**Kick-off memo: remote-control toy spider**

Our customer, a consumer brand with a range of joke toys, wants a black spider that runs across the floor and frightens people. We develop it and make it under contract, 200,000 a year. It is a cheap impulse buy, so cost decides between any two solutions that both work.

**What it must do**
- Work with the brand's existing two-button infrared hand set (38 kHz), which is outside this project. One button sends the spider straight ahead, the other spins it on the spot.
- Run at 0.2 m/s or more on smooth floors and table tops, indoors.
- Look as if it runs on its eight legs, which must move while it travels. Its eyes light up when it is switched on.
- Run for ten minutes on one set of replaceable cells from any shop, 4.5 V in all.

**Size and mass**
- 160 mm across the legs, as printed on the pack.
- Fit the brand's tray, 185 × 130 × 45 mm, with the legs in any position.
- 55 g at most, with cells.

**What it must survive**
- A hand leaning on its back with 50 N.
- A wheel or leg held while it runs.
- Being pushed forward or dragged backward by a child.

**Standards**
Toy safety for ages eight and up: EN 71-1, EN IEC 62115 and ASTM F963. The cells must be reachable only with a tool, and the fastener must stay with its cover.

**Who makes it**
We are a general toy factory with our own toolroom, plastics moulding, spraying, pad printing, ultrasonic welding and hand assembly lines. Regular suppliers cover small motors, electronics, springs, pressings, die castings, turned and headed parts, textiles and packaging.

**Design reasoning**

**What the brief comes to**

At 0.2 m/s and under 55 g this needs little power. The hard parts are steering at low cost, legs that look busy, and rough hands. A 50 N lean is about a hundred times the toy's own weight.

Walking on the legs comes first to mind. A tip 75 mm from its pivot, rocking 8.4° each way, sweeps 22 mm. Two pushes a cycle give 44 mm, so 0.2 m/s needs 4.5 cycles a second, and every foot must also lift. I put the toy on two 20 mm wheels and a nose roller instead, and let the legs scrabble 6.8 mm above the floor.

Three AAA cells weigh about 34 g and would take the toy to some 75 g. Three AG13 button cells weigh 6 g and lie in a row across the tail.

**One motor, two commands**

Two motors would steer most simply, but the cells have about 10 ohm of their own. One 30 ohm motor stalls at 4.5 / 40 = 0.11 A and still sees 3.4 V. Two would pull the supply down to 2.7 V, close to the receiver's 2.5 V limit, and add a motor and a bridge. A single motor with a freewheel in one wheel is cheaper still, but a wheel that rolls freely holds no turning point, so the toy would back away in an arc of no fixed radius.

So one 6 × 12 mm coreless motor drives both wheels. The right wheel follows it both ways through 8:24, 8:36 and 9:36, which is 54 to 1. At 12,000 rpm that gives 222 rpm, or 0.23 m/s. The left wheel is fed through a gear on a swinging arm. Running forward, the gear drives a large idler and the ratio is 9:21 × 8:32 × 49:21 = 1:4, exactly the right side's 9:36, so the toy runs straight. When the motor reverses, the arm swings 29.9° and its gear drops directly into the left wheel's gear. With one mesh fewer, that wheel still runs forward, at 65 % of the other's speed. The toy then spins about a point 3 mm off the middle of its axle.

A small spring presses on the swinging gear, and its friction throws the arm over. Two fins on the left plate stop the arm's head and set the depth of each mesh. Teeth that are thrown together end in a ridge, so they cannot land tip on tip.

The motor gives 0.06 mN m running, so the wheels get 0.06 × 54 × 0.7 = 2.3 mN m between them. The spin is the hardest duty, because the roller skids sideways. With a third of the weight on it and friction of 0.4, that takes about 1.1 mN m. A stalled motor gives 9.1 mN m, while a tyre slips at about 1.5 (0.15 N at 10 mm, friction 1).

Dragged backward under a hand, the two trains would fight each other through the floor. The left wheel is therefore driven through a clutch with three sprung arms in a ring of notches. It should slip at about 8 mN m, which a test must confirm.

**Legs that take a push**

The idler turns 1.6 times a second running forward, a third slower in a spin, and always the same way, since it is tied to the left wheel. An eccentric on it, with 1.25 mm of throw, slides a link along the thorax. The link works 8.5 mm levers on two leg pairs, 8.4° each way. Each of these drives its neighbour through a finger in a fork, so front and rear pairs rock in opposite directions. Four mouldings make eight legs, each on a 2 mm steel dowel held at both ends. They are PP, which bends and springs back. At 10° a heel on each hub meets the cover, so a harder push bends the leg and spares the link.

The heels do not help when a leg is held within its stroke. Running forward, the stalled motor then puts 9.1 × 49/21 / 1.25 = 17 N through the link at mid stroke. In a spin the left side is geared lower, which makes it 17 / 0.65 = 26 N, and more toward the ends. That is why the link is acetal, with a rib and fillets where its stem joins its plate.

**Carrying a hand**

Two acetal plates, 18.8 mm over their outer faces, carry the gears. Two pressed 1 mm dowels and one screw hold them together. Four ribs inside the shell end 0.2 mm above the gear cover and the left plate, so most of a hand's weight goes to the plates and axle. The dome stands only 0.1 mm above the receiver, so the receiver's leads must give a little. At 25 N a wheel, with 4.75 mm from plate to tyre centre, the 1.5 mm end of the axle sees 119 N mm / 0.331 mm³ = 360 MPa. That is too near the yield of soft heading steel, so the axle is 23MnB4, hardened. The layshaft, the roller's pin and the swinging gear's pin stay C10C.

**Making 200,000**

At this volume every plastic piece earns a mould. Shell, chassis, hatch and cover are ABS with walls of about 1.2 mm. The ends of the leg openings lean 3.5°, so that the mould halves can shut on each other there. Gears, plates, wheels and roller are acetal, which runs on steel pins with a little grease and no bushes. The tyres are TPE, stretched over a bead. Axle and layshaft are headed from 2 mm wire and drawn down to 1.5 mm, and the step stops the gear that is pressed on. The cell contacts are stamped from stainless spring strip.

Motor, slide switch, infrared receiver, two 3 mm lamps, connectors, dowels and screws are bought. The receiver's lens sits inside a solid dome in the back, which bends a level beam down to it. Each lamp shines into a clear wedge under three lenses.

**Leads and assembly**

The board lies on the gear cover. Supply, motor and lamp leads end in plugs of four, three and two ways, wired only on the outer ways, so a wrong plug closes no circuit. Clips and a fence keep the leads off the gears, and a shelf keeps them off the left tyre.

Roller, dowels, contacts, switch and link go into the chassis. The finished gearbox is lowered in with its wheels on, then the legs, and the cover shuts them all in. Lamps and board follow. Then comes the shell, with four screws from below, and the same four open the toy for repair. The hatch hooks in at one end and closes with an M2 screw, which a washer on its waisted shank keeps in place.

**Check against the brief**

- Straight ahead and spin: met by the ratios. Changeover of the swinging gear is to be tested.
- Hand set: 38 kHz receiver fitted; reception to be tested.
- 0.2 m/s: 0.23 m/s calculated; to be tested on tired cells.
- Moving legs and lit eyes: met on fresh cells. The blue lamps need about 3 V and get 4.5 V less 0.4 V in the cells and some 0.3 V in a diode, or 3.8 V; their light on tired cells is to be tested. Play takes some of the stroke, most of all at the pairs driven by a finger, which keep at least 8.4 − 3.5 = 4.9° each way.
- Ten minutes at 4.5 V: three AG13 (LR44), a common shop cell, give 3 × 1.5 = 4.5 V. About 0.04 A for ten minutes is 7 mAh. The drain is heavy for button cells, so to be tested.
- 160 mm across the legs: about 163 mm at mid stroke, 3 mm over. The buyer has yet to say whether the printed figure allows that; if not, each side must lose 1.5 mm.
- Tray: met, about 166 × 115 × 38.4 mm with the legs at their stops.
- 55 g: the budget is 43 g, and solid legs bring it nearer 47 g. Met on estimate; weigh the first shots.
- 50 N: under a centred hand the axle holds, 360 MPa against a yield of 640 for 23MnB4 at class 8.8. A hand right over the left tyre doubles that to 720 MPa, so the axle must be ordered at class 10.9, with some 900. Shell, ribs, plates and the receiver's leads are to be tested. A hand on the middle of the back presses 2.9 mm behind the axle, so the tail dips to the floor.
- Held wheel: met for the right wheel's teeth, 9.1 / 9 = 1 N on 1.7 mm of face, or about 5 MPa at the root where acetal bears some 60. The left wheel relies on its clutch; that and motor heating at stall are to be tested.
- Held leg: missed on calculation. If a finger-driven pair is held in a spin, the finger carries 26 × 8.5/4 = 55 N. That is about 50 MPa at its neck, well over the yield of PP. This is the weakest place in the toy; the link's pins and yoke are also close to their yield. Before release the link must get a sprung joint that gives way before finger, pins or yoke yield, tested with a leg held in a spin. The model still shows the link without this joint.
- Pushed and dragged: to be tested. Dragged under its own weight, the toy skids on its left tyre; under a hand the clutch should slip. The right train has no clutch and must turn the motor.
- Cells behind a tool: met, the hatch opens only once its screw is undone. Captive screw: drawn, with a 1.6 mm washer hole behind a 2 mm thread. The thread went in through that hole, so a pull test must show that it stays. The rest of the standards, leg tips included, is to be tested.
- Cost: not costed. Before release the swinging gear and clutch must be priced against a second motor and bridge.

Two compromises remain. The roller's lugs clear the floor by only 0.4 mm, so this is no toy for carpets. The legs are solid and 5.6 mm wide at the knee, so they cool slowly and may sink.

design.py (build123d, millimetres) builds the pieces and their assembly, and ends with product, the parts list, where each made piece names the folder of its shop programs. Its other words: bodies: what moves as one, the first standing still; joins: how the copies of a body hold; joints: a tree, each at 0 in the pose drawn; holds_by: the pair that keeps a setting, or hand, or load; flexible: thin and springy; stops: copies that meet at the end of a range; loops: pins that close a linkage; couples: gears, screws, belts and cables; rolls: how it runs on the floor; springs: their two ends; cables: drawn only; order: each copy with the way it comes from, and how far; show: about six seconds of the product at work; along: threaded on before the wire is fixed; yearly: how many are made in a year; spec: the ratings, loads, sizes and flows of such a product; turn: leaves its place by turning; drives: what moves each axis. Part 1 of 3:

FILE: design.py
"""Infrared toy spider. One motor drives two wheels, steers through a swinging gear and rocks four pairs of legs.
The head points to -y; the spider's left is +x."""

import functools
import math
from bisect import bisect

from build123d import *


# ---- Mouldings
WALL = 1.2
DRAFT = 0.7  # degrees, on ribs, posts and pockets
LEAD_IN, HEAD_LEAD_IN = 0.3, 0.1  # less where a shaft's head bears
PLAY = 0.15  # end float, and room round what is laid in
RUN = 0.1  # moulded bores over steel pins, and the slots of the leg drive
TIGHT, SNUG = 0.04, 0.02  # pressed bores under their shafts; snug up to 1 mm, where acetal bears no more
GAP = 0.2  # between two mouldings that nest or run on each other
SHUT_OFF = 3.5  # degrees, where the halves of a mould shut on each other
BELLY = 5  # underside of chassis and rim of shell, above the floor
FLOOR = BELLY + WALL
SCREW, SCREW_PILOT, SCREW_CLEAR, SCREW_BOSS = 1.7, 1.35, 1.9, 3.6  # thread-forming screws

# ---- Shell
ABDOMEN_Y, ABDOMEN_STRETCH = 0.6, 1.055  # middle of the abdomen; its length over its width
ABDOMEN = [(25.1, 2, 0), (25, 7, 0), (24.85, 12, 0), (24.5, 17, 0), (23.5, 22, 0.2), (21.6, 26, 0.5), (18.4, 30, 0.9), (14.4, 33.4, 1.2), (9.9, 35.9, 1.4),
           (5.2, 37.3, 1.4), (0.8, 37.8, 1.4)]  # half width, z, lean toward the tail
# Arched rows: y, half width, z of the shoulder, z of the crown, fullness (0 an ellipse, 1 nearly square)
THORAX = [(-50.1, 6.8, 12.3, 13.6, 0.3), (-48.7, 9.4, 12.3, 14.5, 0.2), (-46, 11.1, 12.3, 16.3, 0.15), (-42, 11.9, 12.4, 19.6, 0.15), (-37, 12.7, 13.5, 23.3, 0.15),
          (-33, 13.4, 15, 25.8, 0.2), (-29, 14, 16.5, 27.3, 0.3), (-24, 14.6, 17, 27.9, 0.3), (-19, 14.8, 17, 28, 0.3), (-12, 14.8, 17, 27.5, 0.3)]
THORAX_ROOM = [(-48.9, 6.4, 11, 12.9, 0.3), (-47.9, 8.4, 11.3, 13.6, 0.2), (-45.6, 9.9, 11.8, 15.1, 0.15), (-42, 10.7, 12.1, 18.1, 0.15), (-37, 11.5, 13.3, 21.8, 0.15),
               (-33, 12.2, 14.8, 24.4, 0.2), (-29, 12.8, 16.3, 26, 0.3), (-24, 13.4, 17, 26.7, 0.3), (-19, 13.6, 17, 26.8, 0.3), (-10, 13.6, 17, 26.3, 0.3)]
HEAD = [(-49.6, 2.6, 11, 14.5, 0.2), (-49.2, 3.7, 12, 17, 0.2), (-48, 4.9, 14, 21.4, 0.2), (-46, 5.9, 16, 25.3, 0.2), (-43, 6.7, 18, 28.4, 0.2), (-39, 7.3, 20.5, 30.6, 0.15),
        (-35, 7.6, 22.5, 31.8, 0.1), (-31, 7.7, 24, 32.2, 0.1), (-27.5, 6.9, 24.5, 31.6, 0.1), (-25.5, 5.6, 24.5, 30.4, 0.1), (-24.3, 4.1, 24, 29, 0.1), (-23.6, 2.4, 23, 27.2, 0.1)]
HEAD_ROOM = [(-48.2, 2.6, 11.5, 15.5, 0.2), (-46.9, 3.8, 14, 20.8, 0.2), (-45.1, 4.8, 16, 24.5, 0.2), (-42.3, 5.5, 18, 27.4, 0.2), (-38.5, 6.1, 20.5, 29.5, 0.15),
             (-34.7, 6.4, 22.5, 30.6, 0.1), (-31, 6.5, 24, 31, 0.1), (-27.9, 5.7, 24.5, 30.4, 0.1), (-26.2, 4.5, 24.5, 29.4, 0.1), (-25.1, 2.8, 23.5, 27.7, 0.1)]
# Mounds: middle of the equator, heading, half width, half length, height, rise along y, depth of the foot
SHOULDER = ((9, -23, 21.3), 0, 5.1, 6.3, 7.2, 0.05, 4)
CHEEK = ((7.2, -44.7, 15.1), -17, 2.6, 4.9, 2.7, 0.45, 1.8)
THORAX_GROOVES = [-27.5, -33.1, -39.6]  # y of the seams between its segments
COLLAR_GROOVE = ((5.7, -21.4), -15, 7)  # seam between collar and shoulder: middle, heading, length
GROOVE, GROOVE_DEPTH = 0.6, 0.4
SHIELD = [(6.6, -18.3), (11.2, -13.4), (15.3, -5.6), (16.7, 3), (14.8, 12.4), (10.6, 18.2), (5.5, 21.8), (0, 24)]  # groove round the back panel
TAIL_CREASE, TAIL_CREASE_TOP = 7, 30  # degrees that each flank leans off the soft crease down the tail; z where it has faded
BACK_MARKS_Y, BACK_MARK_D, BACK_MARK_Z = (0.2, 4.3), 2.2, 37.55  # two faint dimples behind the dome
# Round rows: distance along, place across, underside, top, width
JAW_X, FANG_X = 2.1, 7.5
JAW = [(46.5, 0, 11.5, 16, 3.4), (48.8, 0, 10.6, 17, 4.8), (51.2, 0, 9.8, 16, 4.7), (53.2, 0, 9.4, 13.9, 3.4), (54.3, 0, 9.7, 12.1, 1.9), (54.7, 0, 10.3, 11.1, 0.7)]
FANG = [(47, 0, 10.4, 13.6, 3), (49.3, 0, 10.2, 14.4, 3.6), (51.8, 0.2, 9.2, 14.4, 4.6), (53.8, 0.2, 7.1, 13.4, 4.9), (55.8, -0.1, 5.4, 11.5, 4.5), (57.3, -0.4, 5.1, 9.2, 3.3),
        (58, -0.6, 5.5, 7.6, 1.9), (58.2, -0.6, 6.1, 6.9, 0.8)]
WAIST_Y, WAIST_FILLET = (-22, -17), WALL / 2  # the crease where the abdomen meets shoulders and thorax lies between these; its radius
LEG_GAP, LEG_GAP_X = [(-42.6, 14.8), (-39.8, 17.6), (-26.6, 19.9), (-24.7, 18.9)], (6, 18)  # y, z of its arch; x from within the shell to outside it
MOUTH_WIDTH, MOUTH_Z = 13.2, 9.2
CHIN_Y = -47  # under the fangs the draft is turned round
FOREHEAD_Y, FOREHEAD_HOLE, FOREHEAD_RING = -45.3, 2.2, 3.8
EYE_AT, EYE_HEADING, EYE_RISE = (7.9, -36.3, 22), -5, 0.53  # middle lens of the left row
EYE_PITCH, EYE_WIDTH, EYE_LENGTH, EYE_HEIGHT = 4.6, 3.2, 5.6, 1.7
EYE_SINK, KEEL, KEEL_Y, KEEL_BOTTOM = 1.2, 1.65, (-6.2, 6), -4.5  # socket, and the wedge that leads the light to the lenses
KEEL_MIRROR = ((5, -2.8), 1)  # a step in the wedge, at 45 degrees, throws light up to the rear lens: its foot as y, z, and its rise
DOME_Y, DOME_D, DOME_TOP = -6.6, 5.2, 38.4
DOME_SEAT, DOME_FLANGE, DOME_FOOT = 33.8, 7.4, 1.1
NOSE_SCREW, RIM_SCREW = (6.6, -45.2), (20.4, 4.5)
SHELL_SCREWS = [(side * x, y) for x, y in (NOSE_SCREW, RIM_SCREW) for side in (1, -1)]
SCREW_SEAT, SCREW_WELL = 7.1, 3.6  # counterbores in the belly
BOSS_FOOT = SCREW_SEAT + WALL

# ---- Legs. Each pair is drawn about its post, along its own heading; both legs have one side view
POST_X, POST_FRONT_Y, POST_REAR_Y, POST_D, POST_LENGTH = 6.3, -38.3, -30.3, 2, 10  # steel dowels, held at both ends
POSTS = [(side * POST_X, y) for y in (POST_FRONT_Y, POST_REAR_Y) for side in (1, -1)]
FRONT_HEADING, REAR_HEADING = -27, 26
# Distance along, underside, top, width
LEG = [(0.6, 9.4, 12, 2.4), (4, 11.4, 15.3, 3.1), (10, 15.7, 21.1, 3.8), (16, 20, 27, 4.5), (22, 24.4, 32.8, 5.2), (25, 26.6, 35.5, 5.5), (26.7, 27.8, 36.8, 5.6), (28.3, 28.5, 37.2, 5.6),
       (30, 27.2, 36.8, 5.6), (31.5, 25.8, 35.5, 5.5), (34, 23.7, 32.6, 5.1), (37, 21, 28.8, 4.4), (40, 18.2, 24.8, 3.8), (43, 15, 21.2, 4.1), (44.8, 13.3, 19.2, 4.1)]
FOOT = [(42.8, 15.7, 20.4, 3.1), (45, 13.8, 18.3, 3.2), (49, 10.7, 14.5, 3.2), (54, 8.4, 11.7, 3), (59, 7.2, 10.2, 2.9), (64, 6.8, 9.5, 2.7), (69, 7.1, 9.5, 2.4), (72.4, 7.7, 9.6, 2),
        (73.5, 8.1, 9.5, 1.5), (73.9, 8.6, 9.2, 0.6)]
LEG_STATIONS = [0.6, 5, 12, 28.3, 44.8, 59, 73.9]
FRONT_LEGS = [[-0.3, 1.8, 0.4, -4.2, -4, -3.3, -4.9], [0.9, 3.9, 5.5, 9, 14.4, 17.7, 20.4]]  # place across at each station
REAR_LEGS = [[-0.9, -3.9, -4.9, -6.1, -7.6, -10.3, -13.8], [0.3, -2.9, -1.4, 5.4, 7.3, 10.8, 14.8]]
HUB_D, HUB_BOTTOM, HUB_TOP, LEVER_TOP = 4.5, 9.2, 15, 11.8
LEVER, FORK_PRONG, FORK_LIP, LINK_PIN = 8.5, 1.2, 0.8, 1.8  # the arm that the link works
FINGER_BALL, FINGER_NECK, FINGER_TOP = 2.2, 1.6, 13.6  # front pair to rear pair
FINGER = (POST_REAR_Y - POST_FRONT_Y) / 2
HEEL, HEEL_WIDTH, HEEL_BOTTOM, LEG_STOP = 4.5, 2.6, 12.2, 10  # a heel on each hub meets the cover at so many degrees, and takes a push on the leg
HEEL_ROOM = HEEL_WIDTH / 2 + HEEL * math.sin(math.radians(LEG_STOP))

# ---- Chassis
CHASSIS_HALF = 23.65  # across the abdomen
CHASSIS_TAIL = ABDOMEN_Y + CHASSIS_HALF * ABDOMEN_STRETCH - 0.35  # a flat keeps its gate off the shell
CHASSIS_NOSE = [(5.9, -48.7), (8.1, -47.7), (9.6, -45.5), (10.4, -42), (13.1, -24), (13.3, -17)]  # left edge, from the front
RIM, NOSE_WALL_TOP, SIDE_WALL_TOP, SIDE_WALL_Y = 1.1, 9, 10.2, (-42, -21.4)
MOUTH_SLIT = (6, 0.8)
PANEL_HALF, PANEL_Y, PANEL_DROP = 7.7, (-28.3, 5.7), 0.8  # raised middle of the belly
BLISTER_AT, BLISTER_R, BLISTER_HALF = (-14.9, 14.5), 12.3, 5.1  # clears the crank wheel
CROSS_SLOT, SMALL_SLOT = ((0, -25.8), 6, 1.8), ((-9.3, -24.7), 2.6, 1)  # middle, length, width
NOSE_HOLE_Y, NOSE_HOLE, NOSE_HOLE_TOP = -43.3, 2.3, 8.5
WHEEL_SLOT_X, WHEEL_SLOT, HUB_SLOT_X, HUB_SLOT, GEAR_SLOT = (12.5, 16.7), 20, 9.5, 16, 17.8
ROLLER_Y, ROLLER_D, ROLLER_WIDTH = -33.8, 6.4, 4.2
LUG_X, LUG_D, SOFT_EDGE = (2.35, 6), 5.6, 0.7
LUG_RELIEF, LUG_RELIEF_DEPTH = 3.8, 0.6  # the roller's gate runs free in either lug
COVER_SCREW_Y, BOARD_SCREW_Y, POST_FOOT, POST_FLOOR = -43.9, 11.5, 4.2, 6.3
SWITCH_AT, SWITCH_WINDOW, SWITCH_SEAT = (-11.35, -17), (4, 5), BELLY + 1

# ---- Cells: three AG13 (IEC LR44), 11.6 x 5.4, in a row across the tail
CELL_D, CELL_H, CELLS = 11.6, 5.4, 3
BAY_X, BAY_Y, BAY_Z, BAY_R, BAY_HALF, BAY_WALL = 0.5, 14, 12.3, 6, 9.8, 1.1
HATCH_X, HATCH_Y, HATCH_NOTCH = (-10, 10.5), (6.6, 21.5), (8.2, 8)
EAR_AT, EAR_D, EAR_TOP, EAR_WELL = (-14.3, 13.8), 6.4, 7.8, 4.1
TAB_WIDTH, TAB_OUT = 6, 1.2
TAB_HOOK, TAB_RISER = 2, 1.3
HATCH_SLOT, HATCH_VENT = ((6.8, 14.2), 8.2, 1), 1.7
HATCH_SLOT_DEPTH, HATCH_RAIL_X, HATCH_RAIL_Y, HATCH_RAIL = 0.7, (-8.9, 9.9), (4.4, 5.6), 2.1  # the slot is too shallow to prise in; rails beside the cells
FRAME_TOP, EAR_HOLE = FLOOR + WALL, 2.3
NUT_SEAT, NUT_FLATS, NUT_HEIGHT = EAR_TOP + 1.3, 4, 1.6  # ISO 4032 M2
HATCH_SCREW, HATCH_SCREW_HEAD, HATCH_SCREW_Z = (2, 6), (3.8, 1.2), BELLY + 0.1  # ISO 7046 M2 x 6; z of its face
CAPTIVE_NECK, RETAINER = 1.5, (1.6, 3.2, 0.25)  # a washer on the waist of the M2 screw keeps it in the hatch
POLE_MARK, POLE_MARK_X = (3.4, 0.8, 0.25), 3.8  # plus and minus in the roof of the bay: length, width, depth; distance from its middle
# The contacts drop in from above with their leads on, hang by their shoulders, and are shut in by the cover
STRIP, CONTACT_WIDTH, TAG_WIDTH, TAG_LENGTH, SHOULDER_Z = 0.15, 5, 7.6, 6, 18.4
CONTACT_FLATS, CONTACT_BENDS, CONTACT_RADIUS = (10.5, 6.2, 1.2), (178, 25), 0.6
CONTACT_FREE = 11  # degrees that the leaf stands further out when free: 1.9 N on cells of 5.4, 0.8 N on cells of 5
CONTACT_WINDOW, TAG_SLOT, TAG_GUIDE = 3.1, 0.45, 2

# ---- Wheels
WHEEL_D, AXLE_Y, AXLE_D, SHAFT_WIRE = 20, -2.3, 1.5, 2  # axle and layshaft step down from the wire
AXLE = (AXLE_Y, WHEEL_D / 2)
TYRE_X, FLANGE_X, SEAT_D, FLANGE_D = (12.9, 15.4), 16.3, 15.6, 18
TREADS, TREAD_DEPTH, TREAD_LENGTH, TYRE_STRETCH = 24, 0.4, 1.2, 0.4
BEAD, BEAD_WIDTH = 0.2, 0.35  # keeps the tyre on its seat
STEP_D, STEP_X = 13, 9.9  # the left wheel's stepped hub
WHEEL_HUB, WHEEL_KEY = 4.8, 1.9  # hub, and its flat from the axis
# Slip clutch in the left wheel: three sprung arms lie in its notches, and ratchet when the toy is dragged backward
CLUTCH_X, CLUTCH_HUB, CLUTCH_SLEEVE, AXLE_END = (11.8, 14.9, 16.2), 3.6, 5.6, 15.4
CLUTCH_ARMS, CLUTCH_R, CLUTCH_ARM, CLUTCH_SWEEP = 3, 5.3, 0.8, 80
PAWL_D, PAWL_R, PAWL_PRELOAD = 1.4, 5.87, 0.15  # drawn free, so far into the notches
NOTCHES, NOTCH_R = 24, (6.2, 6.75)

# ---- Gears. The right wheel follows the motor both ways. The left wheel always runs forward, so the reversed motor spins the toy.
# Pinions are shifted out and wheels in by the same amount
FINE, COARSE, SHIFT, BACKLASH, PRESSURE_ANGLE, PINION_UNDER = 0.4, 0.5, 0.3, 0.08, 20, 12
MOTOR_TEETH, FIRST_TEETH, FIRST_PINION, SECOND_TEETH, WHEEL_PINION, WHEEL_TEETH = 8, 24, 8, 36, 9, 36
SUN_TEETH, SWING_TEETH, SWING_PINION, IDLER_TEETH, CRANK_TEETH, LEFT_TEETH = 9, 21, 8, 32, 49, 21  # 9:21 x 8:32 x 49:21 to the left wheel equals 9:36 to the right
RIDGE = 0.08  # teeth that are thrown into mesh end in a ridge, so that they cannot land tip on tip
RATIO = FIRST_TEETH / MOTOR_TEETH * SECOND_TEETH / FIRST_PINION * WHEEL_TEETH / WHEEL_PINION  # 54
MOTOR_RPM, MOTOR_RATED, MOTOR_STALL, EFFICIENCY = 12000, 0.00006, 0.00024, 0.7  # under load on three button cells; N m
# Faces along x
WHEEL_GEAR_X, WHEEL_PINION_X = (-12.5, -10.7), (-12.4, -10.5, -9.5)
MOTOR_PINION_X, FIRST_X, SECOND_X = (-7.7, -6.3, -4.6), (-8, -6.3, -4.9, -1), (-8.1, -7.9, -6.7, 0.7, 2.7)
SWING_X, LEFT_GEAR_X, CRANK_X = (-1.2, 1.2, 2.6), (-3.6, 0.7), (-6.95, -3.85, -3.6, -2.2, 0.7)
ARM_X, SPRING_SEAT_X, SWING_PIN_END = (2.8, 4.3, 7.9, 8.1), 4.5, 7.2
ARM_HEAD, ARM_STOP = 3.8, 1.1  # its round head, and the thickness of the fins that stop it
SPRING_WIRE, SPRING_D, SPRING_COILS, SPRING_FREE = 0.2, 2.1, 4, 3  # 0.65 N on the swinging gear
RIGHT_PLATE_X, LEFT_PLATE_X = (-9.4, -8.2), (8.2, 9.4)
PIN, GEAR_PIN_LENGTH, ROLLER_PIN_LENGTH, BOSS = 1, 16, 12, 3.4
PINION_HUB, SECOND_HUB = 2.2, 4.7
FIRST_GATE, FIRST_RIB = 2.2, 1.2  # the first gear's gate lies so far from its axis, on a rib beside the thrust face
SECOND_GATE, RELIEF_D, RELIEF_DEPTH = 2.6, 7.2, 0.4  # the second gear's gate runs in a relief of the right plate
GEAR_PIN_X, GEAR_PIN_FLOOR = -9.5, 0.9  # the floor of its seat in the right plate, and its thickness
SHAFT_HEAD, SHAFT_HEAD_HEIGHT, SHAFT_EDGE = 0.7, 0.5, 0.2  # a head is so much wider than its wire
THROW, ECCENTRIC_D, ECCENTRIC_CORE, CRANK_CHEEK = 1.25, 5.2, 1.5, 10
LAYSHAFT_ANGLE, CRANK_Z, MOTOR = 99.5, 14.2, (3.5, 16.5)
MOTOR_D, MOTOR_L, MOTOR_SHAFT, MOTOR_REACH, MOTOR_X = 6, 12, 0.8, 4, -3.7  # MOTOR_X: its front face
SLEEVE_X, SLEEVE_D, MOTOR_TIGHT, MOTOR_GRIP, LEAD_HOLE = 3, 7.7, 0.1, 2.9, 4.2
MOTOR_STOP, MOTOR_STOP_D = (1.9, 13.6), 1.8  # a post of the right plate shuts the can in
SPACER, SPACER_END, SPACER_SEAT, SPACER_PAD = (4.6, 9.8), 6.9, 8.1, 6  # its screw is sunk, to clear the left wheel
PLATE_Y, PLATE_TOP, PLATE_CORNER = (-18.2, 6.5), 24.6, 2
GREASE_WINDOW = ((-11.5, 20.3), 6, 4)
HORN_Y, HORN_DEPTH = 16.8, 4.2  # the left plate reaches back over the cells, to its stop in the shell
HOLD_DOWN = (0.9, 2.6)  # the right plate's two fingers on the switch


def meet(a, reach_a, b, reach_b, side):
    """The point at these distances from a and b; side 1 is to the left, looking from a to b."""
    apart = math.dist(a, b)
    turn = math.atan2(b[1] - a[1], b[0] - a[0]) + side * math.acos((reach_a**2 + apart**2 - reach_b**2) / (2 * reach_a * apart))
    return a[0] + reach_a * math.cos(turn), a[1] + reach_a * math.sin(turn)


def bearing(a, b):
    return math.degrees(math.atan2(b[1] - a[1], b[0] - a[0]))


def centres(teeth, other, module=FINE):
    return module * (teeth + other) / 2


# Axes as y, z
LAYSHAFT = tuple(a + centres(WHEEL_PINION, WHEEL_TEETH, COARSE) * f(math.radians(LAYSHAFT_ANGLE)) for a, f in zip(AXLE, (math.cos, math.sin)))
CRANK = (AXLE_Y - math.sqrt((centres(CRANK_TEETH, LEFT_TEETH) - SHIFT * FINE) ** 2 - (CRANK_Z - AXLE[1]) ** 2), CRANK_Z)  # two wheels: their backlash is in this distance
FIRST = meet(LAYSHAFT, centres(FIRST_PINION, SECOND_TEETH), MOTOR, centres(MOTOR_TEETH, FIRST_TEETH), 1)
ARM = centres(SUN_TEETH, SWING_TEETH)
SWING = meet(LAYSHAFT, ARM, CRANK, centres(SWING_PINION, IDLER_TEETH), 1)  # running forward: through the crank wheel as idler
SWING_BACK = meet(LAYSHAFT, ARM, AXLE, centres(SWING_PINION, LEFT_TEETH), -1)  # motor reversed: straight into the left gear, at two thirds of the speed
ARM_SWING = bearing(LAYSHAFT, SWING_BACK) - bearing(LAYSHAFT, SWING)
LEG_SWING = math.ceil(math.degrees(THROW / LEVER))  # each way; play takes 1.5 degrees of it at the levers, and up to 2 more at the fingers

# ---- Link, cover, board and lamps
LINK_Z, LINK_HALF, LINK_Y = (6.9, 8), 3.9, (-39.8, -25.2)
LINK_STEM_X, LINK_STEM_Y, STEM_TOP = (-6.9, -4), (-26.7, -5.9), 9
STEM_TAPER = (1, 4.4)  # the stem's tail falls back from the left gear's teeth by so much, over this length
LINK_FILLETS, LINK_RIB_LEAN = (2, 0.4), 0.7  # ahead of and behind the joint of stem and plate; the rib over that joint leans off the crank wheel's teeth
YOKE_PRONG, YOKE_TOP, LINK_COLLAR = (2.4, 1.2), 16.3, 2.8  # a prong's thickness at root and tip
LINK_RESTS_Y, LINK_KEEPER = (-23, -7.6), 1.8  # ribs of the chassis carry the stem here; a peg of the right plate lies over the second
LINK_PINS = [(POST_X - LEVER, POST_FRONT_Y), (LEVER - POST_X, POST_REAR_Y)]  # to the left front and the right rear pair
LEG_DECK, LEG_DECK_HALF, LEG_DECK_Y, RAMP_HALF = HUB_TOP + GAP, 8.7, (-41.6, -26.5), 5.5
STOP_HALF, STOP_THICK, POST_CAP = 2.8, 1.2, 0.8  # the blocks that the heels meet; the caps that shut the posts in
POST_ROOM = 0.3  # takes up what cover and chassis differ in the distances between the posts
GEAR_DECK_HALF, GEAR_DECK_Y, GEAR_WINDOW_X, GEAR_WINDOW_Y = 11.1, (-16.5, 14.4), (-8.4, -4.4), (-11.2, 9.7)
SHELF_X, SHELF_Y, SHELF_NOTCH = 15.5, (-13, -8, 9.5, 14), (10.8, 3)  # keeps the leads off the left tyre; the motor's come up through the notch
HOOD_X, HOOD_R = (-4, -1.8), 10.5  # over the crank wheel
LEAD_WINDOW = ((1.4, -3.6), 9.4, 8.6)  # middle, width, length
RIB_WINDOW = (4.2, 5.2)  # over the ribs of the first gear: width, length
BOARD_X, BOARD_Y, BOARD_THICK, BOARD_Z, BOARD_HOLE = (-4.2, 11.2), (-10.5, 14.3), 0.8, PLATE_TOP + WALL + 0.8, 2
BOARD_TOP = BOARD_Z + BOARD_THICK
RECEIVER_PINS_Y, RECEIVER_PITCH, RECEIVER_HOLE, RECEIVER_THICK, RECEIVER_LENS = -0.9, 2.54, 0.9, 2.8, 4
LENS_Z = DOME_SEAT - DOME_FOOT - RUN  # the receiver stands on its leads, with its lens inside the dome
SOCKET_X, SOCKET_Y = 10.4, {"lamp": -7, "supply": 0, "motor": 7.5}  # mouths of the JST SH sockets
# Each plug has its own width, and its leads on the two outer ways: the supply's fits no other socket, and a narrow one closes no circuit in a wider one
WAYS, WAY_PITCH = {"lamp": 2, "supply": 4, "motor": 3}, 1
PLUS, MINUS = -1, 1  # the ends of a socket along y; way 1 is plus on all three
LAMP_Y, LAMP_Z, LAMP_D, LAMP_LEGS, CRADLE = 11.5, -1, 3, (2.5, 4), 1.8  # a lamp's base behind its row of lenses; pitch and length of its legs
WIRE = 0.6  # 30 AWG
FENCE, FENCE_X, FENCE_Y = 1, GEAR_WINDOW_X[0] - 1, GEAR_WINDOW_Y[0] - 1.1  # keeps the leads off the gears: thickness, outer faces
CLIP_LENGTH, CLIP_SEAT, CLIP_NECK = 2, 0.7, 0.45  # a lead snaps through the neck
SIDE_CLIPS_Y, FRONT_CLIPS_X, LEAD_Z = (2.6, -7), (8.8, -5.5), PLATE_TOP + WALL + CLIP_SEAT / 2
# Ribs in the shell take a hand's weight straight to the gearbox plates; the last bridges the hatch's nut and shuts it in: x, y, size along x and y, z of what they meet
SHELL_STOPS = [*((FENCE_X + FENCE / 2, y, FENCE, 2.8, BOARD_TOP) for y in SIDE_CLIPS_Y), (FRONT_CLIPS_X[0], FENCE_Y + 0.7, 2.4, 1.1, BOARD_TOP),
               (sum(LEFT_PLATE_X) / 2, HORN_Y - 1, 2.2, 1.1, PLATE_TOP), (EAR_AT[0] - 2.2, EAR_AT[1], 9.2, 1, NUT_SEAT + NUT_HEIGHT)]
TIP_NOTCH, TIP_NOTCH_TOP = 2.8, HATCH_SCREW_Z + HATCH_SCREW[1] + 0.7  # in that rib, for the tip of the hatch's screw

# ---- Bought parts
SWITCH_L, SWITCH_W, SWITCH_H, SWITCH_TRAVEL, SWITCH_PITCH, SWITCH_LEVER = 8.5, 3.7, 3.5, 2, 2.5, (2, 1.5, 2)

ON = (Align.CENTER, Align.CENTER, Align.MIN)

# ---------------------------------------------------------------- forms that the pieces share
def tan(degrees):
    return math.tan(math.radians(degrees))


def ease(knots, values, at):
    """The value at a place on a smooth curve through the values that never overshoots them."""
    rates = [(b - a) / (v - u) for u, v, a, b in zip(knots, knots[1:], values, values[1:])]
    slopes = [rates[0], *(2 * p * q / (p + q) if p * q > 0 else 0 for p, q in zip(rates, rates[1:])), rates[-1]]
    k = min(max(bisect(knots, at) - 1, 0), len(rates) - 1)
    step = knots[k + 1] - knots[k]
    t = (at - knots[k]) / step
    return (1 + 2 * t) * (1 - t) ** 2 * values[k] + t * (1 - t) ** 2 * step * slopes[k] + t * t * (3 - 2 * t) * values[k + 1] + t * t * (t - 1) * step * slopes[k + 1]


def even(rows, count):
    """Rows at even steps through the given ones."""
    knots = [0]
    for a, b in zip(rows, rows[1:]):
        knots.append(knots[-1] + math.hypot(b[0] - a[0], max(abs(v - u) for u, v in zip(a[1:], b[1:]))))
    return [[ease(knots, column, knots[-1] * i / (count - 1)) for column in zip(*rows)] for i in range(count)]


def arched(rows, base, inset=0.0, chin=-math.inf):
    """A body along y with drafted flanks and an arched back. Ahead of chin the flanks lean the other way."""
    sections = []
    for y, half, shoulder, crown, full in even(rows, 20):
        foot, rise, lean = half - inset, crown - inset - shoulder, tan(1.2) * min(max((y - chin) / 1.5, -1), 1)
        side, first = foot - lean * (shoulder - base), 0.63 + 0.32 * full
        poles = [(side, shoulder), (side - lean * first * rise, shoulder + first * rise), (side * (0.49 + 0.36 * full), shoulder + (1.6 - first / 2) * rise)]
        back = Edge.make_bezier(*[(way * x, y + lean * (z - shoulder), z) for way in (1, -1) for x, z in poles[::way]])
        corners = [(x, y + lean * (z - shoulder), z) for x, z in ((-side, shoulder), (-foot, base), (foot, base), (side, shoulder))]
        sections.append(Wire([back, *(Edge.make_line(a, b) for a, b in zip(corners, corners[1:]))]))
    return Solid.make_loft(sections)


def oval(middle, first, second, crease=None):
    """A closed outline about middle with two half axes, starting at the end of the first. There it may come to a crease of so many degrees."""
    rim = [Vector(middle) + Vector(first) * math.cos(k * math.pi / 6) + Vector(second) * math.sin(k * math.pi / 6) for k in range(12)]
    if crease is None:
        return Wire(Edge.make_spline(rim, periodic=True, parameters=list(range(13))))
    along, out = Vector(second) * math.pi / 6, Vector(first) * math.pi / 6 * tan(crease)
    point = rim[0] + out / 4
    return Wire(Edge.make_spline([point, *rim[1:], point], tangents=[along - out, along + out], parameters=list(range(13)), scale=False))


def limb(rows, count):
    """A round limb along x, through upright oval sections."""
    return Solid.make_loft([oval((x, y, (low + high) / 2), (0, 0, (low - high) / 2), (0, width / 2, 0)) for x, y, low, high, width in even(rows, count)])


def layered(rows, stretch, rise=0.0):
    """An oval body through rows of half width, z and y, longer along y by stretch and rising along y."""
    return Solid.make_loft([oval((0, y, z), (0, half * stretch, half * stretch * rise), (half, 0, 0)) for half, z, y in rows])


def abdomen(inset=0.0):
    rows = []
    for k, (half, z, lean) in enumerate(ABDOMEN):
        (half0, z0, _), (half1, z1, _) = ABDOMEN[max(k - 1, 0)], ABDOMEN[min(k + 1, len(ABDOMEN) - 1)]
        normal = Vector(z1 - z0, half0 - half1).normalized()
        rows.append((half - inset * normal.X, z - inset * normal.Y, ABDOMEN_Y + lean))
    if inset:
        return layered(rows, ABDOMEN_STRETCH)
    return Solid.make_loft([oval((0, y, z), (0, half * ABDOMEN_STRETCH, 0), (half, 0, 0), TAIL_CREASE * min(max((TAIL_CREASE_TOP - z) / 8, 0), 1)) for half, z, y in rows])


def mound(half, length, height, rise, depth):
    """An oval cushion over its equator at the origin, on a drafted foot."""
    foot = [(half + down * tan(3), -down, 0) for down in (depth, depth / 2)]
    cap = [(half * math.cos(math.radians(a)) * (1 - a / 2000), height * math.sin(math.radians(a)), 0) for a in (0, 17, 34, 51, 68, 85)]
    return layered(foot + cap, length / half, rise)


def sided(side, at, heading=0):
    return Location((side * at[0], *at[1:]), (0, 0, side * heading))


def post(x, y, d, root, tip):
    """A drafted round post or hole along z; d holds at its tip."""
    height = abs(tip - root)
    return Solid.make_cone(d / 2 + height * tan(DRAFT), d / 2, height, Plane((x, y, root), x_dir=(1, 0, 0), z_dir=(0, 0, tip - root)))


def rib(x0, x1, y0, y1, root, tip):
    """A drafted rib or pocket along z; its sizes hold at its tip."""
    grow = abs(tip - root) * tan(DRAFT)
    with BuildPart() as block:
        with BuildSketch(Plane.XY.offset(root)):
            with Locations(((x0 + x1) / 2, (y0 + y1) / 2)):
                Rectangle(abs(x1 - x0) + 2 * grow, abs(y1 - y0) + 2 * grow)
        extrude(amount=tip - root, taper=DRAFT)
    return block.part


def across(outline, x0, x1):
    """An outline in y and z, drawn out from x0 to x1."""
    return Solid.extrude(Face(Wire.make_polygon([(x0, y, z) for y, z in outline])), (x1 - x0, 0, 0))


def bore(x, y, d, mouth, end, draft=0, lead=LEAD_IN):
    """A hole along z with a lead-in at its mouth; d holds at its end."""
    way, wide = math.copysign(1, end - mouth), d / 2 + abs(end - mouth) * tan(draft)
    lead = min(lead, d / 5)
    outline = [(0, mouth), (wide + lead, mouth), (wide, mouth + way * lead), (d / 2, end), (0, end)]
    return Pos(x, y) * Solid.revolve(Face(Wire.make_polygon([(r, 0, z) for r, z in outline])), 360, Axis.Z)


# ---------------------------------------------------------------- shell
def snout_part(rows, x, side):
    """A jaw or a fang, pointing forward."""
    return Pos(side * x, 0) * Rot(Z=-90) * limb([(s, side * t, *rest) for s, t, *rest in rows], 14)


def waist(part, below, beside=0.0):
    """The edges along which the abdomen meets what lies ahead of it, under a height and so far to each side or more."""
    return [e for e in part.edges() if (e @ 0.5).Z < below and abs((e @ 0.5).X) >= beside and all(WAIST_Y[0] < (e @ t).Y < WAIST_Y[1] for t in (0, 0.5, 1))]


def leg_gap(side):
    """Its two ends lean apart toward the rim"""
    (front, front_z), (rear, rear_z), foot = LEG_GAP[0], LEG_GAP[-1], BELLY - 2
    outline = [(front - (front_z - foot) * tan(SHUT_OFF), foot), *LEG_GAP, (rear + (rear_z - foot) * tan(SHUT_OFF), foot)]
    return across(outline, *(side * x for x in LEG_GAP_X))


@functools.cache
def shell_body():
    """The whole outside of the shell, as a solid that runs on below the rim."""
    with BuildPart() as shield_groove:
        with BuildSketch(Plane.XY.offset(20)):
            for grow, mode in ((GROOVE / 2, Mode.ADD), (-GROOVE / 2, Mode.SUBTRACT)):
                edge = [(x + grow * x / math.hypot(x, y), y + grow * y / math.hypot(x, y)) for x, y in SHIELD]
                with BuildLine() as outline:
                    Spline(*edge)
                    Spline(*[(-x, y) for x, y in edge])
                    Polyline(edge[0], (0, edge[0][1] - 4), (-edge[0][0], edge[0][1]))
                make_face(outline.edges(), mode=mode)
        extrude(amount=20)
        add(Pos(0, 0, -1.3 * GROOVE_DEPTH) * abdomen(), mode=Mode.SUBTRACT)
    with BuildPart() as seams:
        with Locations(*[(0, y, 22) for y in THORAX_GROOVES]):
            Box(40, GROOVE, 20)
        at, heading, length = COLLAR_GROOVE
        with Locations(*[sided(side, (*at, 28), heading) for side in (1, -1)]):
            Box(GROOVE, length, 8)
        add(arched(THORAX, 2.5, GROOVE_DEPTH), mode=Mode.SUBTRACT)
    with BuildPart() as thorax:
        add(arched(THORAX, 3, chin=CHIN_Y))
        add(seams.part, mode=Mode.SUBTRACT)
    head = arched(HEAD, 8)
    with BuildPart() as ring:
        add(post(0, FOREHEAD_Y, FOREHEAD_RING, 20, 32))
        add(Pos(0, 0, 0.7) * head, mode=Mode.INTERSECT)
    with BuildPart() as body:
        add(abdomen())
        add(shield_groove.part, mode=Mode.SUBTRACT)
        add([post(0, y, BACK_MARK_D, 40, BACK_MARK_Z) for y in BACK_MARKS_Y], mode=Mode.SUBTRACT)
        at, heading, *sizes = SHOULDER
        add([sided(side, at, heading) * mound(*sizes) for side in (1, -1)])
        fillet(waist(body, at[2] + sizes[2] / 2, at[0]), WAIST_FILLET)
        add(thorax.part)
        fillet(waist(body, THORAX[-1][2], at[0]), WAIST_FILLET)
        add(head)
        add(ring.part)
        at, heading, *sizes = CHEEK
        for side in (1, -1):
            add(sided(side, at, heading) * mound(*sizes))
            add(snout_part(JAW, JAW_X, side))
            add(snout_part(FANG, FANG_X, side))
    return body.part


def eye_slope(z, length, width, up):
    """All over (up > 0) or under a plane that rises with the row of lenses."""
    return across([(-length / 2, z - EYE_RISE * length / 2), (length / 2, z + EYE_RISE * length / 2), (length / 2, z + up), (-length / 2, z + up)], -width / 2, width / 2)


def keel(grow, bottom):
    """The wedge under a row of lenses, or the slot for it. The lamp shines into its rear end."""
    return rib(-KEEL / 2 - grow, KEEL / 2 + grow, KEEL_Y[0] - grow, KEEL_Y[1] + grow, 3, bottom) & eye_slope(0.3 - EYE_SINK, 20, 8, -12)


def eye_places():
    return [(0, k * EYE_PITCH, k * EYE_PITCH * EYE_RISE) for k in (-1, 0, 1)]


@functools.cache
def shell_hollow():
    """What the core forms: the room between the bosses and seats, the leg gaps and the mouth."""
    with BuildPart() as seat:  # of the lenses
        half_x, half_y = EYE_WIDTH / 2 + 0.9, 1.5 * EYE_PITCH + 1.2
        add(rib(-half_x, half_x, -half_y, half_y, 12, -8))
        add(eye_slope(-EYE_SINK - 1, 20, 8, -12), mode=Mode.SUBTRACT)
    with BuildPart() as hollow:
        add(abdomen(WALL))
        add(arched(THORAX_ROOM, 3.5))
        add(arched(HEAD_ROOM, 7))
        at, heading, half, length, height, rise, depth = SHOULDER
        for side in (1, -1):
            add(sided(side, at, heading) * mound(half - WALL, length - WALL, height - WALL, rise, depth))
            add(sided(side, EYE_AT, EYE_HEADING) * seat.part, mode=Mode.SUBTRACT)
            add(leg_gap(side))
        add(rib(-MOUTH_WIDTH / 2, MOUTH_WIDTH / 2, -51, -47.5, 3, MOUTH_Z))
        add(post(0, DOME_Y, DOME_FLANGE + 0.6, 40, DOME_SEAT), mode=Mode.SUBTRACT)  # seat of the dome
        add([rib(x - wide / 2, x + wide / 2, y - long / 2, y + long / 2, 40, z + GAP) for x, y, wide, long, z in SHELL_STOPS], mode=Mode.SUBTRACT)
        add(Pos(EAR_AT) * rib(-TIP_NOTCH / 2, TIP_NOTCH / 2, -TIP_NOTCH / 2, TIP_NOTCH / 2, NUT_SEAT + NUT_HEIGHT, TIP_NOTCH_TOP))
        for x, y in SHELL_SCREWS:  # bosses, tied to the wall
            add(post(x, y, SCREW_BOSS, 32, BOSS_FOOT) if (abs(x), y) == RIM_SCREW else post(x, y, SCREW_BOSS, 18.5, BOSS_FOOT), mode=Mode.SUBTRACT)
            add(rib(x, x + math.copysign(4, x), y - 0.45, y + 0.45, 26 if y > 0 else 16, BOSS_FOOT + 2.2), mode=Mode.SUBTRACT)
            depth = 12 if y > 0 else 5.6
            add(bore(x, y, SCREW_PILOT - (2 * depth - 5) * tan(DRAFT), BOSS_FOOT, BOSS_FOOT + depth, DRAFT))
        split(bisect_by=Plane.XY.offset(BELLY - 1))
        fillet(waist(hollow, THORAX[-1][3]), WAIST_FILLET + WALL)
    return hollow.part


@functools.cache
def shell_openings():
    """What the cavity forms: the holes for the dome and in the forehead, and the sockets of the lenses."""
    with BuildPart() as socket:
        half = EYE_WIDTH / 2 + PLAY
        for _, y, z in eye_places():
            add(layered([(half, z - 3.5, y), (half + (12 - z) * tan(DRAFT), 8.5, y)], EYE_LENGTH / EYE_WIDTH))
        add(eye_slope(-EYE_SINK, 20, 8, -12), mode=Mode.SUBTRACT)
        add(keel(RUN, KEEL_BOTTOM - 3) - eye_slope(-EYE_SINK - 3, 20, 8, -12))
    return [post(0, DOME_Y, DOME_D + PLAY, 40, DOME_SEAT - 0.5), post(0, FOREHEAD_Y, FOREHEAD_HOLE, 32, 20.5), *(sided(side, EYE_AT, EYE_HEADING) * socket.part for side in (1, -1))]


@functools.cache
def make_shell():
    with BuildPart() as shell:
        add(shell_body())
        add(shell_hollow(), mode=Mode.SUBTRACT)
        for opening in shell_openings():
            add(opening, mode=Mode.SUBTRACT)
        split(bisect_by=Plane.XY.offset(BELLY))
    return shell.part


def make_eye_strip():
    with BuildPart() as strip:
        for k, place in enumerate(eye_places()):
            add(Pos(place) * mound(EYE_WIDTH / 2, EYE_LENGTH / 2, EYE_HEIGHT, EYE_RISE, EYE_SINK + 0.3 + 0.1 * k))
        add(eye_slope(-EYE_SINK, 20, 8, -12), mode=Mode.SUBTRACT)
        add(keel(0, KEEL_BOTTOM))
        (y, z), rise = KEEL_MIRROR
        add(across([(y + 3, z), (y, z), (y - rise, z + rise), (y - rise - 0.6, z + rise), (y - rise - 0.7, KEEL_BOTTOM), (y + 3, KEEL_BOTTOM)], -KEEL, KEEL), mode=Mode.SUBTRACT)
    return strip.part


def make_dome():
    """Solid, so that it bends a level beam down and pipes it to the receiver's lens in its socket. Stands on z = 0 with the top of its flange."""
    r, equator = DOME_D / 2, DOME_TOP - DOME_SEAT - DOME_D / 2
    with BuildPart() as dome:
        with BuildSketch(Plane.XZ):
            with BuildLine():
                Polyline((0, equator + r), (0, -DOME_FOOT), (DOME_FLANGE / 2, -DOME_FOOT), (DOME_FLANGE / 2, 0), (r, 0), (r, equator))
                CenterArc((0, equator), r, 0, 90)
            make_face()
        revolve(axis=Axis.Z)
        with Locations((0, 0, LENS_Z - DOME_SEAT)):
            Sphere(RECEIVER_LENS / 2 + PLAY, mode=Mode.SUBTRACT)
    return dome.part


# ---------------------------------------------------------------- legs
def fork(reach, slot, heading):
    """A lever from the hub with an open slot round a pin at reach."""
    with BuildSketch() as lever:
        with Locations(Rot(Z=heading)):
            with Locations(((reach + FORK_LIP) / 2, 0)):
                RectangleRounded(reach + FORK_LIP, slot + 2 * FORK_PRONG, 0.4)
            with Locations((reach + 0.6, 0)):
                SlotOverall(slot + 1.7, slot, mode=Mode.SUBTRACT)
    return lever.sketch


@functools.cache
def leg(places):
    def rows(table):
        return [(s, ease(LEG_STATIONS, places, s), *rest) for s, *rest in table]

    with BuildPart() as one:
        add(limb(rows(LEG), 36))
        add(limb(rows(FOOT), 30))
    return one.part


def hub_bore():
    return bore(0, 0, POST_D + RUN, HUB_BOTTOM, HUB_TOP)


def leg_pair(front, driven):
    """A left-hand pair about its post. Front and rear pair of a side gear together by a finger in a fork; one of them has the lever for the link."""
    with BuildPart() as pair:
        add(post(0, 0, HUB_D, HUB_BOTTOM, HUB_TOP))
        with BuildSketch(Plane.XY.offset(HUB_BOTTOM)):
            if front:
                with Locations((0, FINGER / 2)):
                    Rectangle(FINGER_NECK, FINGER)
                with Locations((0, FINGER)):
                    Circle(FINGER_BALL / 2)
            else:
                add(fork(FINGER, FINGER_BALL + RUN, -90))
        extrude(amount=FINGER_TOP - HUB_BOTTOM)
        if driven:
            with BuildSketch(Plane.XY.offset(HUB_BOTTOM)):
                add(fork(LEVER, LINK_PIN + RUN, 180))
            extrude(amount=LEVER_TOP - HUB_BOTTOM)
        with BuildSketch(Plane.XY.offset(HUB_TOP)):  # the heel clears the other side's lever, or stands on its own
            SlotCenterPoint((-HEEL / 2, 0), (0, 0), HEEL_WIDTH)
        extrude(amount=(LEVER_TOP if driven else HEEL_BOTTOM) - HUB_TOP)
        for places in FRONT_LEGS if front else REAR_LEGS:
            add(Rot(Z=FRONT_HEADING if front else REAR_HEADING) * leg(tuple(places)))
        add(hub_bore(), mode=Mode.SUBTRACT)
    return pair.part


def make_left_front_legs():
    return leg_pair(front=True, driven=True)


def make_left_rear_legs():
    return leg_pair(front=False, driven=False)


def make_right_front_legs():
    return mirror(leg_pair(front=True, driven=False), Plane.YZ)


def make_right_rear_legs():
    return mirror(leg_pair(front=False, driven=True), Plane.YZ)


# ---------------------------------------------------------------- chassis and hatch
def rod(at, d, x0, x1):
    """A cylinder along x through y, z."""
    return Solid.make_cylinder(d / 2, abs(x1 - x0), Plane.YZ.offset(min(x0, x1)).shift_origin((min(x0, x1), *at)))

def nose_outline(inset=0.0):
    with BuildSketch() as nose:
        Polygon(*CHASSIS_NOSE, *[(-x, y) for x, y in CHASSIS_NOSE[::-1]], align=None)
        fillet([v for v in nose.vertices() if v.Y < CHASSIS_NOSE[3][1] - 1], 3)
        if inset:
            offset(amount=-inset)
    return nose.sketch


def hatch_outline(grow=0.0):
    (x0, x1), (y0, y1), (notch_x, notch_y) = HATCH_X, HATCH_Y, HATCH_NOTCH
    with BuildSketch() as outline:
        Polygon((-notch_x, y0), (notch_x, y0), (notch_x, notch_y), (x1, notch_y), (x1, y1), (x0, y1), (x0, notch_y), (-notch_x, notch_y), align=None)
        with Locations((EAR_AT[0] + EAR_D / 2, EAR_AT[1])):
            SlotCenterToCenter(EAR_D, EAR_D)
        if grow:
            offset(amount=grow, kind=Kind.INTERSECTION)
    return outline.sketch


def bay(grow, foot):
    """The round-roofed bay of the cells."""
    r = BAY_R + grow
    with BuildPart() as arch:
        with BuildSketch(Plane.YZ):
            with BuildLine():
                spread = (BAY_Z - foot) * tan(DRAFT)
                Polyline((BAY_Y - r, BAY_Z), (BAY_Y - r - spread, foot), (BAY_Y + r + spread, foot), (BAY_Y + r, BAY_Z))
                CenterArc((BAY_Y, BAY_Z), r, 0, 180)
            make_face()
        extrude(amount=2 * BAY_HALF, both=True)
        add(rib(BAY_X - BAY_HALF - grow, BAY_X + BAY_HALF + grow, 0, 2 * BAY_Y, foot, BAY_Z + r + 0.01), mode=Mode.INTERSECT)
    return arch.part


def blister(inset):
    with BuildPart() as bulge:
        add(rod(BLISTER_AT, 2 * (BLISTER_R - inset), inset - BLISTER_HALF, BLISTER_HALF - inset))
        if not inset:
            fillet(bulge.edges().filter_by(GeomType.CIRCLE), SOFT_EDGE)
        split(bisect_by=Plane.XY.offset(BELLY + inset), keep=Keep.BOTTOM)
    return bulge.part


def roller_bores():
    return [rod((ROLLER_Y, ROLLER_D / 2), AXLE_D - TIGHT, side * (LUG_X[0] - 0.1), side * (LUG_X[1] + 0.5)) for side in (1, -1)]


def lug_relief():
    """Through the inner faces of both lugs, round the pin and open to the top"""
    (y, z), r, half = ROLLER, LUG_RELIEF / 2, LUG_X[0] + LUG_RELIEF_DEPTH
    with BuildPart() as relief:
        with BuildSketch(Plane.YZ):
            with BuildLine():
                spread = (FRAME_TOP - z) * tan(SHUT_OFF)
                Polyline((y - r, z), (y - r - spread, FRAME_TOP), (y + r + spread, FRAME_TOP), (y + r, z))
                CenterArc((y, z), r, 180, 180)
            make_face()
        extrude(amount=LUG_X[1], both=True)
        add(rib(-half, half, y - LUG_D, y + LUG_D, FRAME_TOP, 0), mode=Mode.INTERSECT)
    return relief.part


@functools.cache
def belly_pockets():
    """All that is cored from below."""
    long, wide, deep = POLE_MARK
    with BuildPart() as marks:  # the cells' cans go to the right
        with BuildSketch(Plane.XY.offset(BAY_Z)):
            with Locations(*[(BAY_X + side * POLE_MARK_X, BAY_Y) for side in (1, -1)]):
                Rectangle(long, wide)
            with Locations((BAY_X - POLE_MARK_X, BAY_Y)):
                Rectangle(wide, long)
        extrude(amount=BAY_R + deep + 1)
        add(rod((BAY_Y, BAY_Z), 2 * (BAY_R + deep), -BAY_HALF, BAY_HALF), mode=Mode.INTERSECT)
    with BuildPart() as pockets:
        with BuildSketch(Plane.XY.offset(BELLY)):
            add(hatch_outline(GAP))
            with Locations((HATCH_X[1], BAY_Y)):
                Rectangle(2 * (TAB_OUT + GAP), TAB_WIDTH + 2 * GAP)
            with Locations((EAR_AT[0] + 0.3, EAR_AT[1] - EAR_D / 2)):  # for a finger nail
                RectangleRounded(4.6, 2.8, 0.8)
        extrude(amount=WALL)
        add(rib(BAY_X + BAY_HALF - 0.5, HATCH_X[1] + TAB_OUT, BAY_Y - TAB_WIDTH / 2 - PLAY, BAY_Y + TAB_WIDTH / 2 + PLAY, FLOOR, EAR_TOP))  # room for the tab
        add(post(*EAR_AT, EAR_D + GAP, FLOOR, EAR_TOP))
        add([post(*EAR_AT, EAR_HOLE, EAR_TOP, NUT_SEAT), post(*EAR_AT, RETAINER[1] + GAP, EAR_TOP, EAR_TOP + RETAINER[2] + PLAY)])
        add(bay(0, FLOOR))
        add(marks.part)
        for side in (1, -1):  # windows for the contacts
            wall, half = BAY_X + side * BAY_HALF, CONTACT_WIDTH / 2 + PLAY
            with Locations((wall - side * CONTACT_WINDOW / 2, BAY_Y, SHOULDER_Z - 1)):
                Box(CONTACT_WINDOW, 2 * half, TAG_GUIDE + 1, align=ON)
        for x, y in SHELL_SCREWS:
            add(post(x, y, SCREW_WELL, BELLY, SCREW_SEAT))
            add(post(x, y, SCREW_CLEAR, SCREW_SEAT, BOSS_FOOT))
        add(post(0, NOSE_HOLE_Y, NOSE_HOLE, BELLY, NOSE_HOLE_TOP))
    return pockets.part


@functools.cache
def make_chassis():
    with BuildPart() as envelope:  # the room that the shell leaves
        with BuildSketch(Plane.XY.offset(BELLY)):
            with Locations((0, ABDOMEN_Y)):
                Ellipse(CHASSIS_HALF, CHASSIS_HALF * ABDOMEN_STRETCH)
        extrude(amount=NUT_SEAT - BELLY)
    with BuildPart() as hatch_frame:  # ledge for the hatch
        with BuildSketch(Plane.XY.offset(FLOOR)):
            add(hatch_outline(GAP + BAY_WALL))
            with Locations((EAR_AT[0] + 0.3, EAR_AT[1] - EAR_D / 2)):
                RectangleRounded(6.6, 4.4, 1)
            with Locations((HATCH_X[1] + 2, BAY_Y)):
                Rectangle(4, TAB_WIDTH + 2 * GAP, mode=Mode.SUBTRACT)
        extrude(amount=WALL)
        add(post(*EAR_AT, EAR_D + GAP + 2, FLOOR, NUT_SEAT))
        add(envelope.part, mode=Mode.INTERSECT)
    with BuildPart() as walls:
        with BuildSketch(Plane.XY.offset(BELLY)):
            add(nose_outline())
        extrude(amount=SIDE_WALL_TOP - BELLY, taper=DRAFT)
        with BuildSketch(Plane.XY.offset(SIDE_WALL_TOP)):
            add(nose_outline(RIM))
        extrude(amount=FLOOR - SIDE_WALL_TOP, taper=DRAFT, mode=Mode.SUBTRACT)
        add(rib(-20, 20, SIDE_WALL_Y[1], 0, SIDE_WALL_TOP, FLOOR), mode=Mode.SUBTRACT)
        add(rib(-20, 20, -60, SIDE_WALL_Y[0], SIDE_WALL_TOP, NOSE_WALL_TOP), mode=Mode.SUBTRACT)
        add(rib(-MOUTH_SLIT[0] / 2, MOUTH_SLIT[0] / 2, -60, COVER_SCREW_Y, NOSE_WALL_TOP, NOSE_WALL_TOP - MOUTH_SLIT[1]), mode=Mode.SUBTRACT)
    with BuildPart() as lugs:
        with BuildSketch(Plane.YZ):
            with BuildLine():
                foot = LUG_D / 2 + 0.2
                Polyline((ROLLER_Y - LUG_D / 2, ROLLER_D / 2), (ROLLER_Y - foot, BELLY), (ROLLER_Y + foot, BELLY), (ROLLER_Y + LUG_D / 2, ROLLER_D / 2))
                CenterArc((ROLLER_Y, ROLLER_D / 2), LUG_D / 2, 180, 180)
            make_face()
        extrude(amount=2 * LUG_X[1], both=True)
        add(rib(-LUG_X[1], LUG_X[1], -40, -28, BELLY, 0), mode=Mode.INTERSECT)
        add(rib(0.06 - LUG_X[0], LUG_X[0] - 0.06, -40, -28, 0, BELLY), mode=Mode.SUBTRACT)
        fillet([e for e in lugs.edges() if e.center().Z < BELLY - 0.1 and e.bounding_box().size.X < 0.2], SOFT_EDGE)
    with BuildPart() as chassis:
        with BuildSketch(Plane.XY.offset(BELLY)):
            with Locations((0, ABDOMEN_Y)):
                Ellipse(CHASSIS_HALF, CHASSIS_HALF * ABDOMEN_STRETCH)
            split(bisect_by=Plane.XZ.offset(-CHASSIS_TAIL))
        extrude(amount=WALL)
        add([walls.part, hatch_frame.part, lugs.part, bay(BAY_WALL, FLOOR)])
        add(rib(-PANEL_HALF, PANEL_HALF, *PANEL_Y, BELLY, BELLY - PANEL_DROP))
        add(blister(0))
        add(rib(WALL - PANEL_HALF, PANEL_HALF - WALL, PANEL_Y[0] + WALL, PANEL_Y[1] - WALL, FLOOR, FLOOR - PANEL_DROP), mode=Mode.SUBTRACT)
        add(blister(RIM), mode=Mode.SUBTRACT)
        add(rod(AXLE, FINE * LEFT_TEETH + 1.4, LEFT_GEAR_X[0] - 0.4, LEFT_GEAR_X[1] + 0.4), mode=Mode.SUBTRACT)  # room for the left gear
        # Feet of the legs' posts, and ledges and rails for the link
        for side in (1, -1):
            add(rib(side * (LINK_HALF + RUN), side * (LINK_HALF + RUN + 1), POST_FRONT_Y, POST_REAR_Y, FLOOR, LINK_Z[1] + 0.5))
            add(rib(side * (LINK_HALF - 1.1), side * (LINK_HALF + 0.5), POST_FRONT_Y - 1, POST_REAR_Y + 1, FLOOR, LINK_Z[0] - 0.05))
        add([post(*at, POST_FOOT, FLOOR, HUB_BOTTOM - 0.05) for at in POSTS])
        add([bore(*at, POST_D - SNUG, HUB_BOTTOM - 0.05, POST_FLOOR) for at in POSTS], mode=Mode.SUBTRACT)
        add([rib(LINK_STEM_X[0] - 0.4, LINK_STEM_X[1] - 0.4, y - 0.5, y + 0.5, FLOOR - PANEL_DROP, LINK_Z[0] - 0.05) for y in LINK_RESTS_Y])
        # Screw bosses
        add([post(0, NOSE_HOLE_Y - 0.3, SCREW_BOSS + 0.8, FLOOR, HUB_BOTTOM - GAP), post(0, COVER_SCREW_Y, SCREW_BOSS, FLOOR, LEG_DECK)])
        add(post(0, BOARD_SCREW_Y, SCREW_BOSS, BAY_Z + 3, PLATE_TOP))
        add([bore(0, COVER_SCREW_Y, SCREW_PILOT, LEG_DECK, LEG_DECK - 5.6), bore(0, BOARD_SCREW_Y, SCREW_PILOT, PLATE_TOP, PLATE_TOP - 5.7)], mode=Mode.SUBTRACT)
        for x, y in SHELL_SCREWS:
            add(post(x, y, SCREW_WELL + (2 if y > 0 else 1.5), FLOOR, NOSE_WALL_TOP if y > 0 else BOSS_FOOT))
            add(post(x, y, SCREW_BOSS + 2 * GAP, NOSE_WALL_TOP, BOSS_FOOT), mode=Mode.SUBTRACT)
        add(post(*EAR_AT, EAR_D + GAP, NUT_SEAT, NUT_SEAT + NUT_HEIGHT))
        with BuildSketch(Plane.XY.offset(NUT_SEAT)):  # pocket of the hatch's nut
            with Locations(EAR_AT):
                RegularPolygon((NUT_FLATS + RUN) / 2, 6, major_radius=False)
        extrude(amount=NUT_HEIGHT, taper=-3, mode=Mode.SUBTRACT)
        for side in (1, -1):  # guides of the contacts
            wall, half = BAY_X + side * BAY_HALF, TAG_WIDTH / 2 + PLAY
            add(rib(wall - side * (TAG_SLOT + 1), wall + side, BAY_Y - half - 1, BAY_Y + half + 1, BAY_Z + 3, SHOULDER_Z + TAG_GUIDE))
            with Locations((wall - side * TAG_SLOT / 2, BAY_Y, SHOULDER_Z)):
                Box(TAG_SLOT, 2 * half, TAG_GUIDE, align=ON, mode=Mode.SUBTRACT)
        # Ribs that locate the gearbox and the switch
        for x0, x1, inner, way in ((*RIGHT_PLATE_X, RIGHT_PLATE_X[1], 1), (*LEFT_PLATE_X, LEFT_PLATE_X[0], -1)):
            add(rib(inner + way * PLAY, inner + way * (PLAY + 1), PLATE_Y[0] - 1, AXLE_Y + 3, FLOOR - PANEL_DROP, FRAME_TOP + 0.4))
            add(rib(x0 + 0.1, x1 + 0.3, PLATE_Y[0] - PLAY - 1, PLATE_Y[0] - PLAY, FLOOR, FRAME_TOP + 0.4))
        add(rib(LEFT_PLATE_X[1] + PLAY, LEFT_PLATE_X[1] + PLAY + 1, PLATE_Y[0] - 1, CRANK[0] + 3, FLOOR, FRAME_TOP + 0.4))
        x, y = SWITCH_AT
        half_x, half_y = (SWITCH_W + GAP) / 2, (SWITCH_L + GAP) / 2
        add(rib(x - 1, x + half_x + 1, y - half_y - WALL, y - half_y, FLOOR, FRAME_TOP + 0.4))
        add(rib(x + half_x, x + half_x + 1, y - half_y - WALL, y - SWITCH_WINDOW[1] / 2, FLOOR, FRAME_TOP + 0.4))
        add(rib(x - 1.1, x + 1.7, y + half_y, y + half_y + 1, FLOOR, FRAME_TOP))
        add(rib(x - half_x - 1, x - half_x, y + SWITCH_WINDOW[1] / 2, y + half_y, FLOOR, FRAME_TOP + 0.4))
        add(rib(x - half_x + 0.02, x + half_x - 0.02, y - half_y + 0.02, y + half_y - 0.02, FLOOR, SWITCH_SEAT), mode=Mode.SUBTRACT)
        add(rib(-WHEEL_SLOT_X[0] - 0.4, WHEEL_GEAR_X[1] + 0.4, AXLE_Y, AXLE_Y + WHEEL_D / 2 - 0.3, BAY_Z + BAY_R, FLOOR), mode=Mode.SUBTRACT)  # room for the wheel gear
        add(belly_pockets(), mode=Mode.SUBTRACT)
        add([*roller_bores(), lug_relief()], mode=Mode.SUBTRACT)
        with BuildSketch(Plane.XY.offset(BELLY)):
            for side, inner in ((1, HUB_SLOT), (-1, GEAR_SLOT)):
                with Locations((side * sum(WHEEL_SLOT_X) / 2, AXLE_Y)):
                    Rectangle(WHEEL_SLOT_X[1] - WHEEL_SLOT_X[0], WHEEL_SLOT)
                with Locations((side * (HUB_SLOT_X + WHEEL_SLOT_X[0]) / 2, AXLE_Y)):
                    Rectangle(WHEEL_SLOT_X[0] - HUB_SLOT_X, inner)
            with Locations((0, ROLLER_Y)):
                Rectangle(ROLLER_WIDTH + 0.3, ROLLER_D - 0.4)
            with Locations(SWITCH_AT):
                Rectangle(*SWITCH_WINDOW)
            with Locations(SMALL_SLOT[0]):
                Rectangle(*SMALL_SLOT[1:])
        extrude(amount=FRAME_TOP - BELLY, mode=Mode.SUBTRACT)
        with BuildSketch(Plane.XY.offset(BELLY - PANEL_DROP)):
            with Locations(CROSS_SLOT[0]):
                SlotOverall(*CROSS_SLOT[1:])
        extrude(amount=WALL, mode=Mode.SUBTRACT)
    return chassis.part


def hatch_well():
    """The countersink of the screw."""
    cone = HATCH_SCREW_Z + HATCH_SCREW_HEAD[1] + HATCH_SCREW[0] / 2  # z of its point
    outline = [(0, BELLY), (EAR_WELL / 2, BELLY), (EAR_WELL / 2, cone - EAR_WELL / 2), (EAR_HOLE / 2, cone - EAR_HOLE / 2), (0, cone - EAR_HOLE / 2)]
    return Pos(*EAR_AT) * Solid.revolve(Face(Wire.make_polygon([(r, 0, z) for r, z in outline])), 360, Axis.Z)
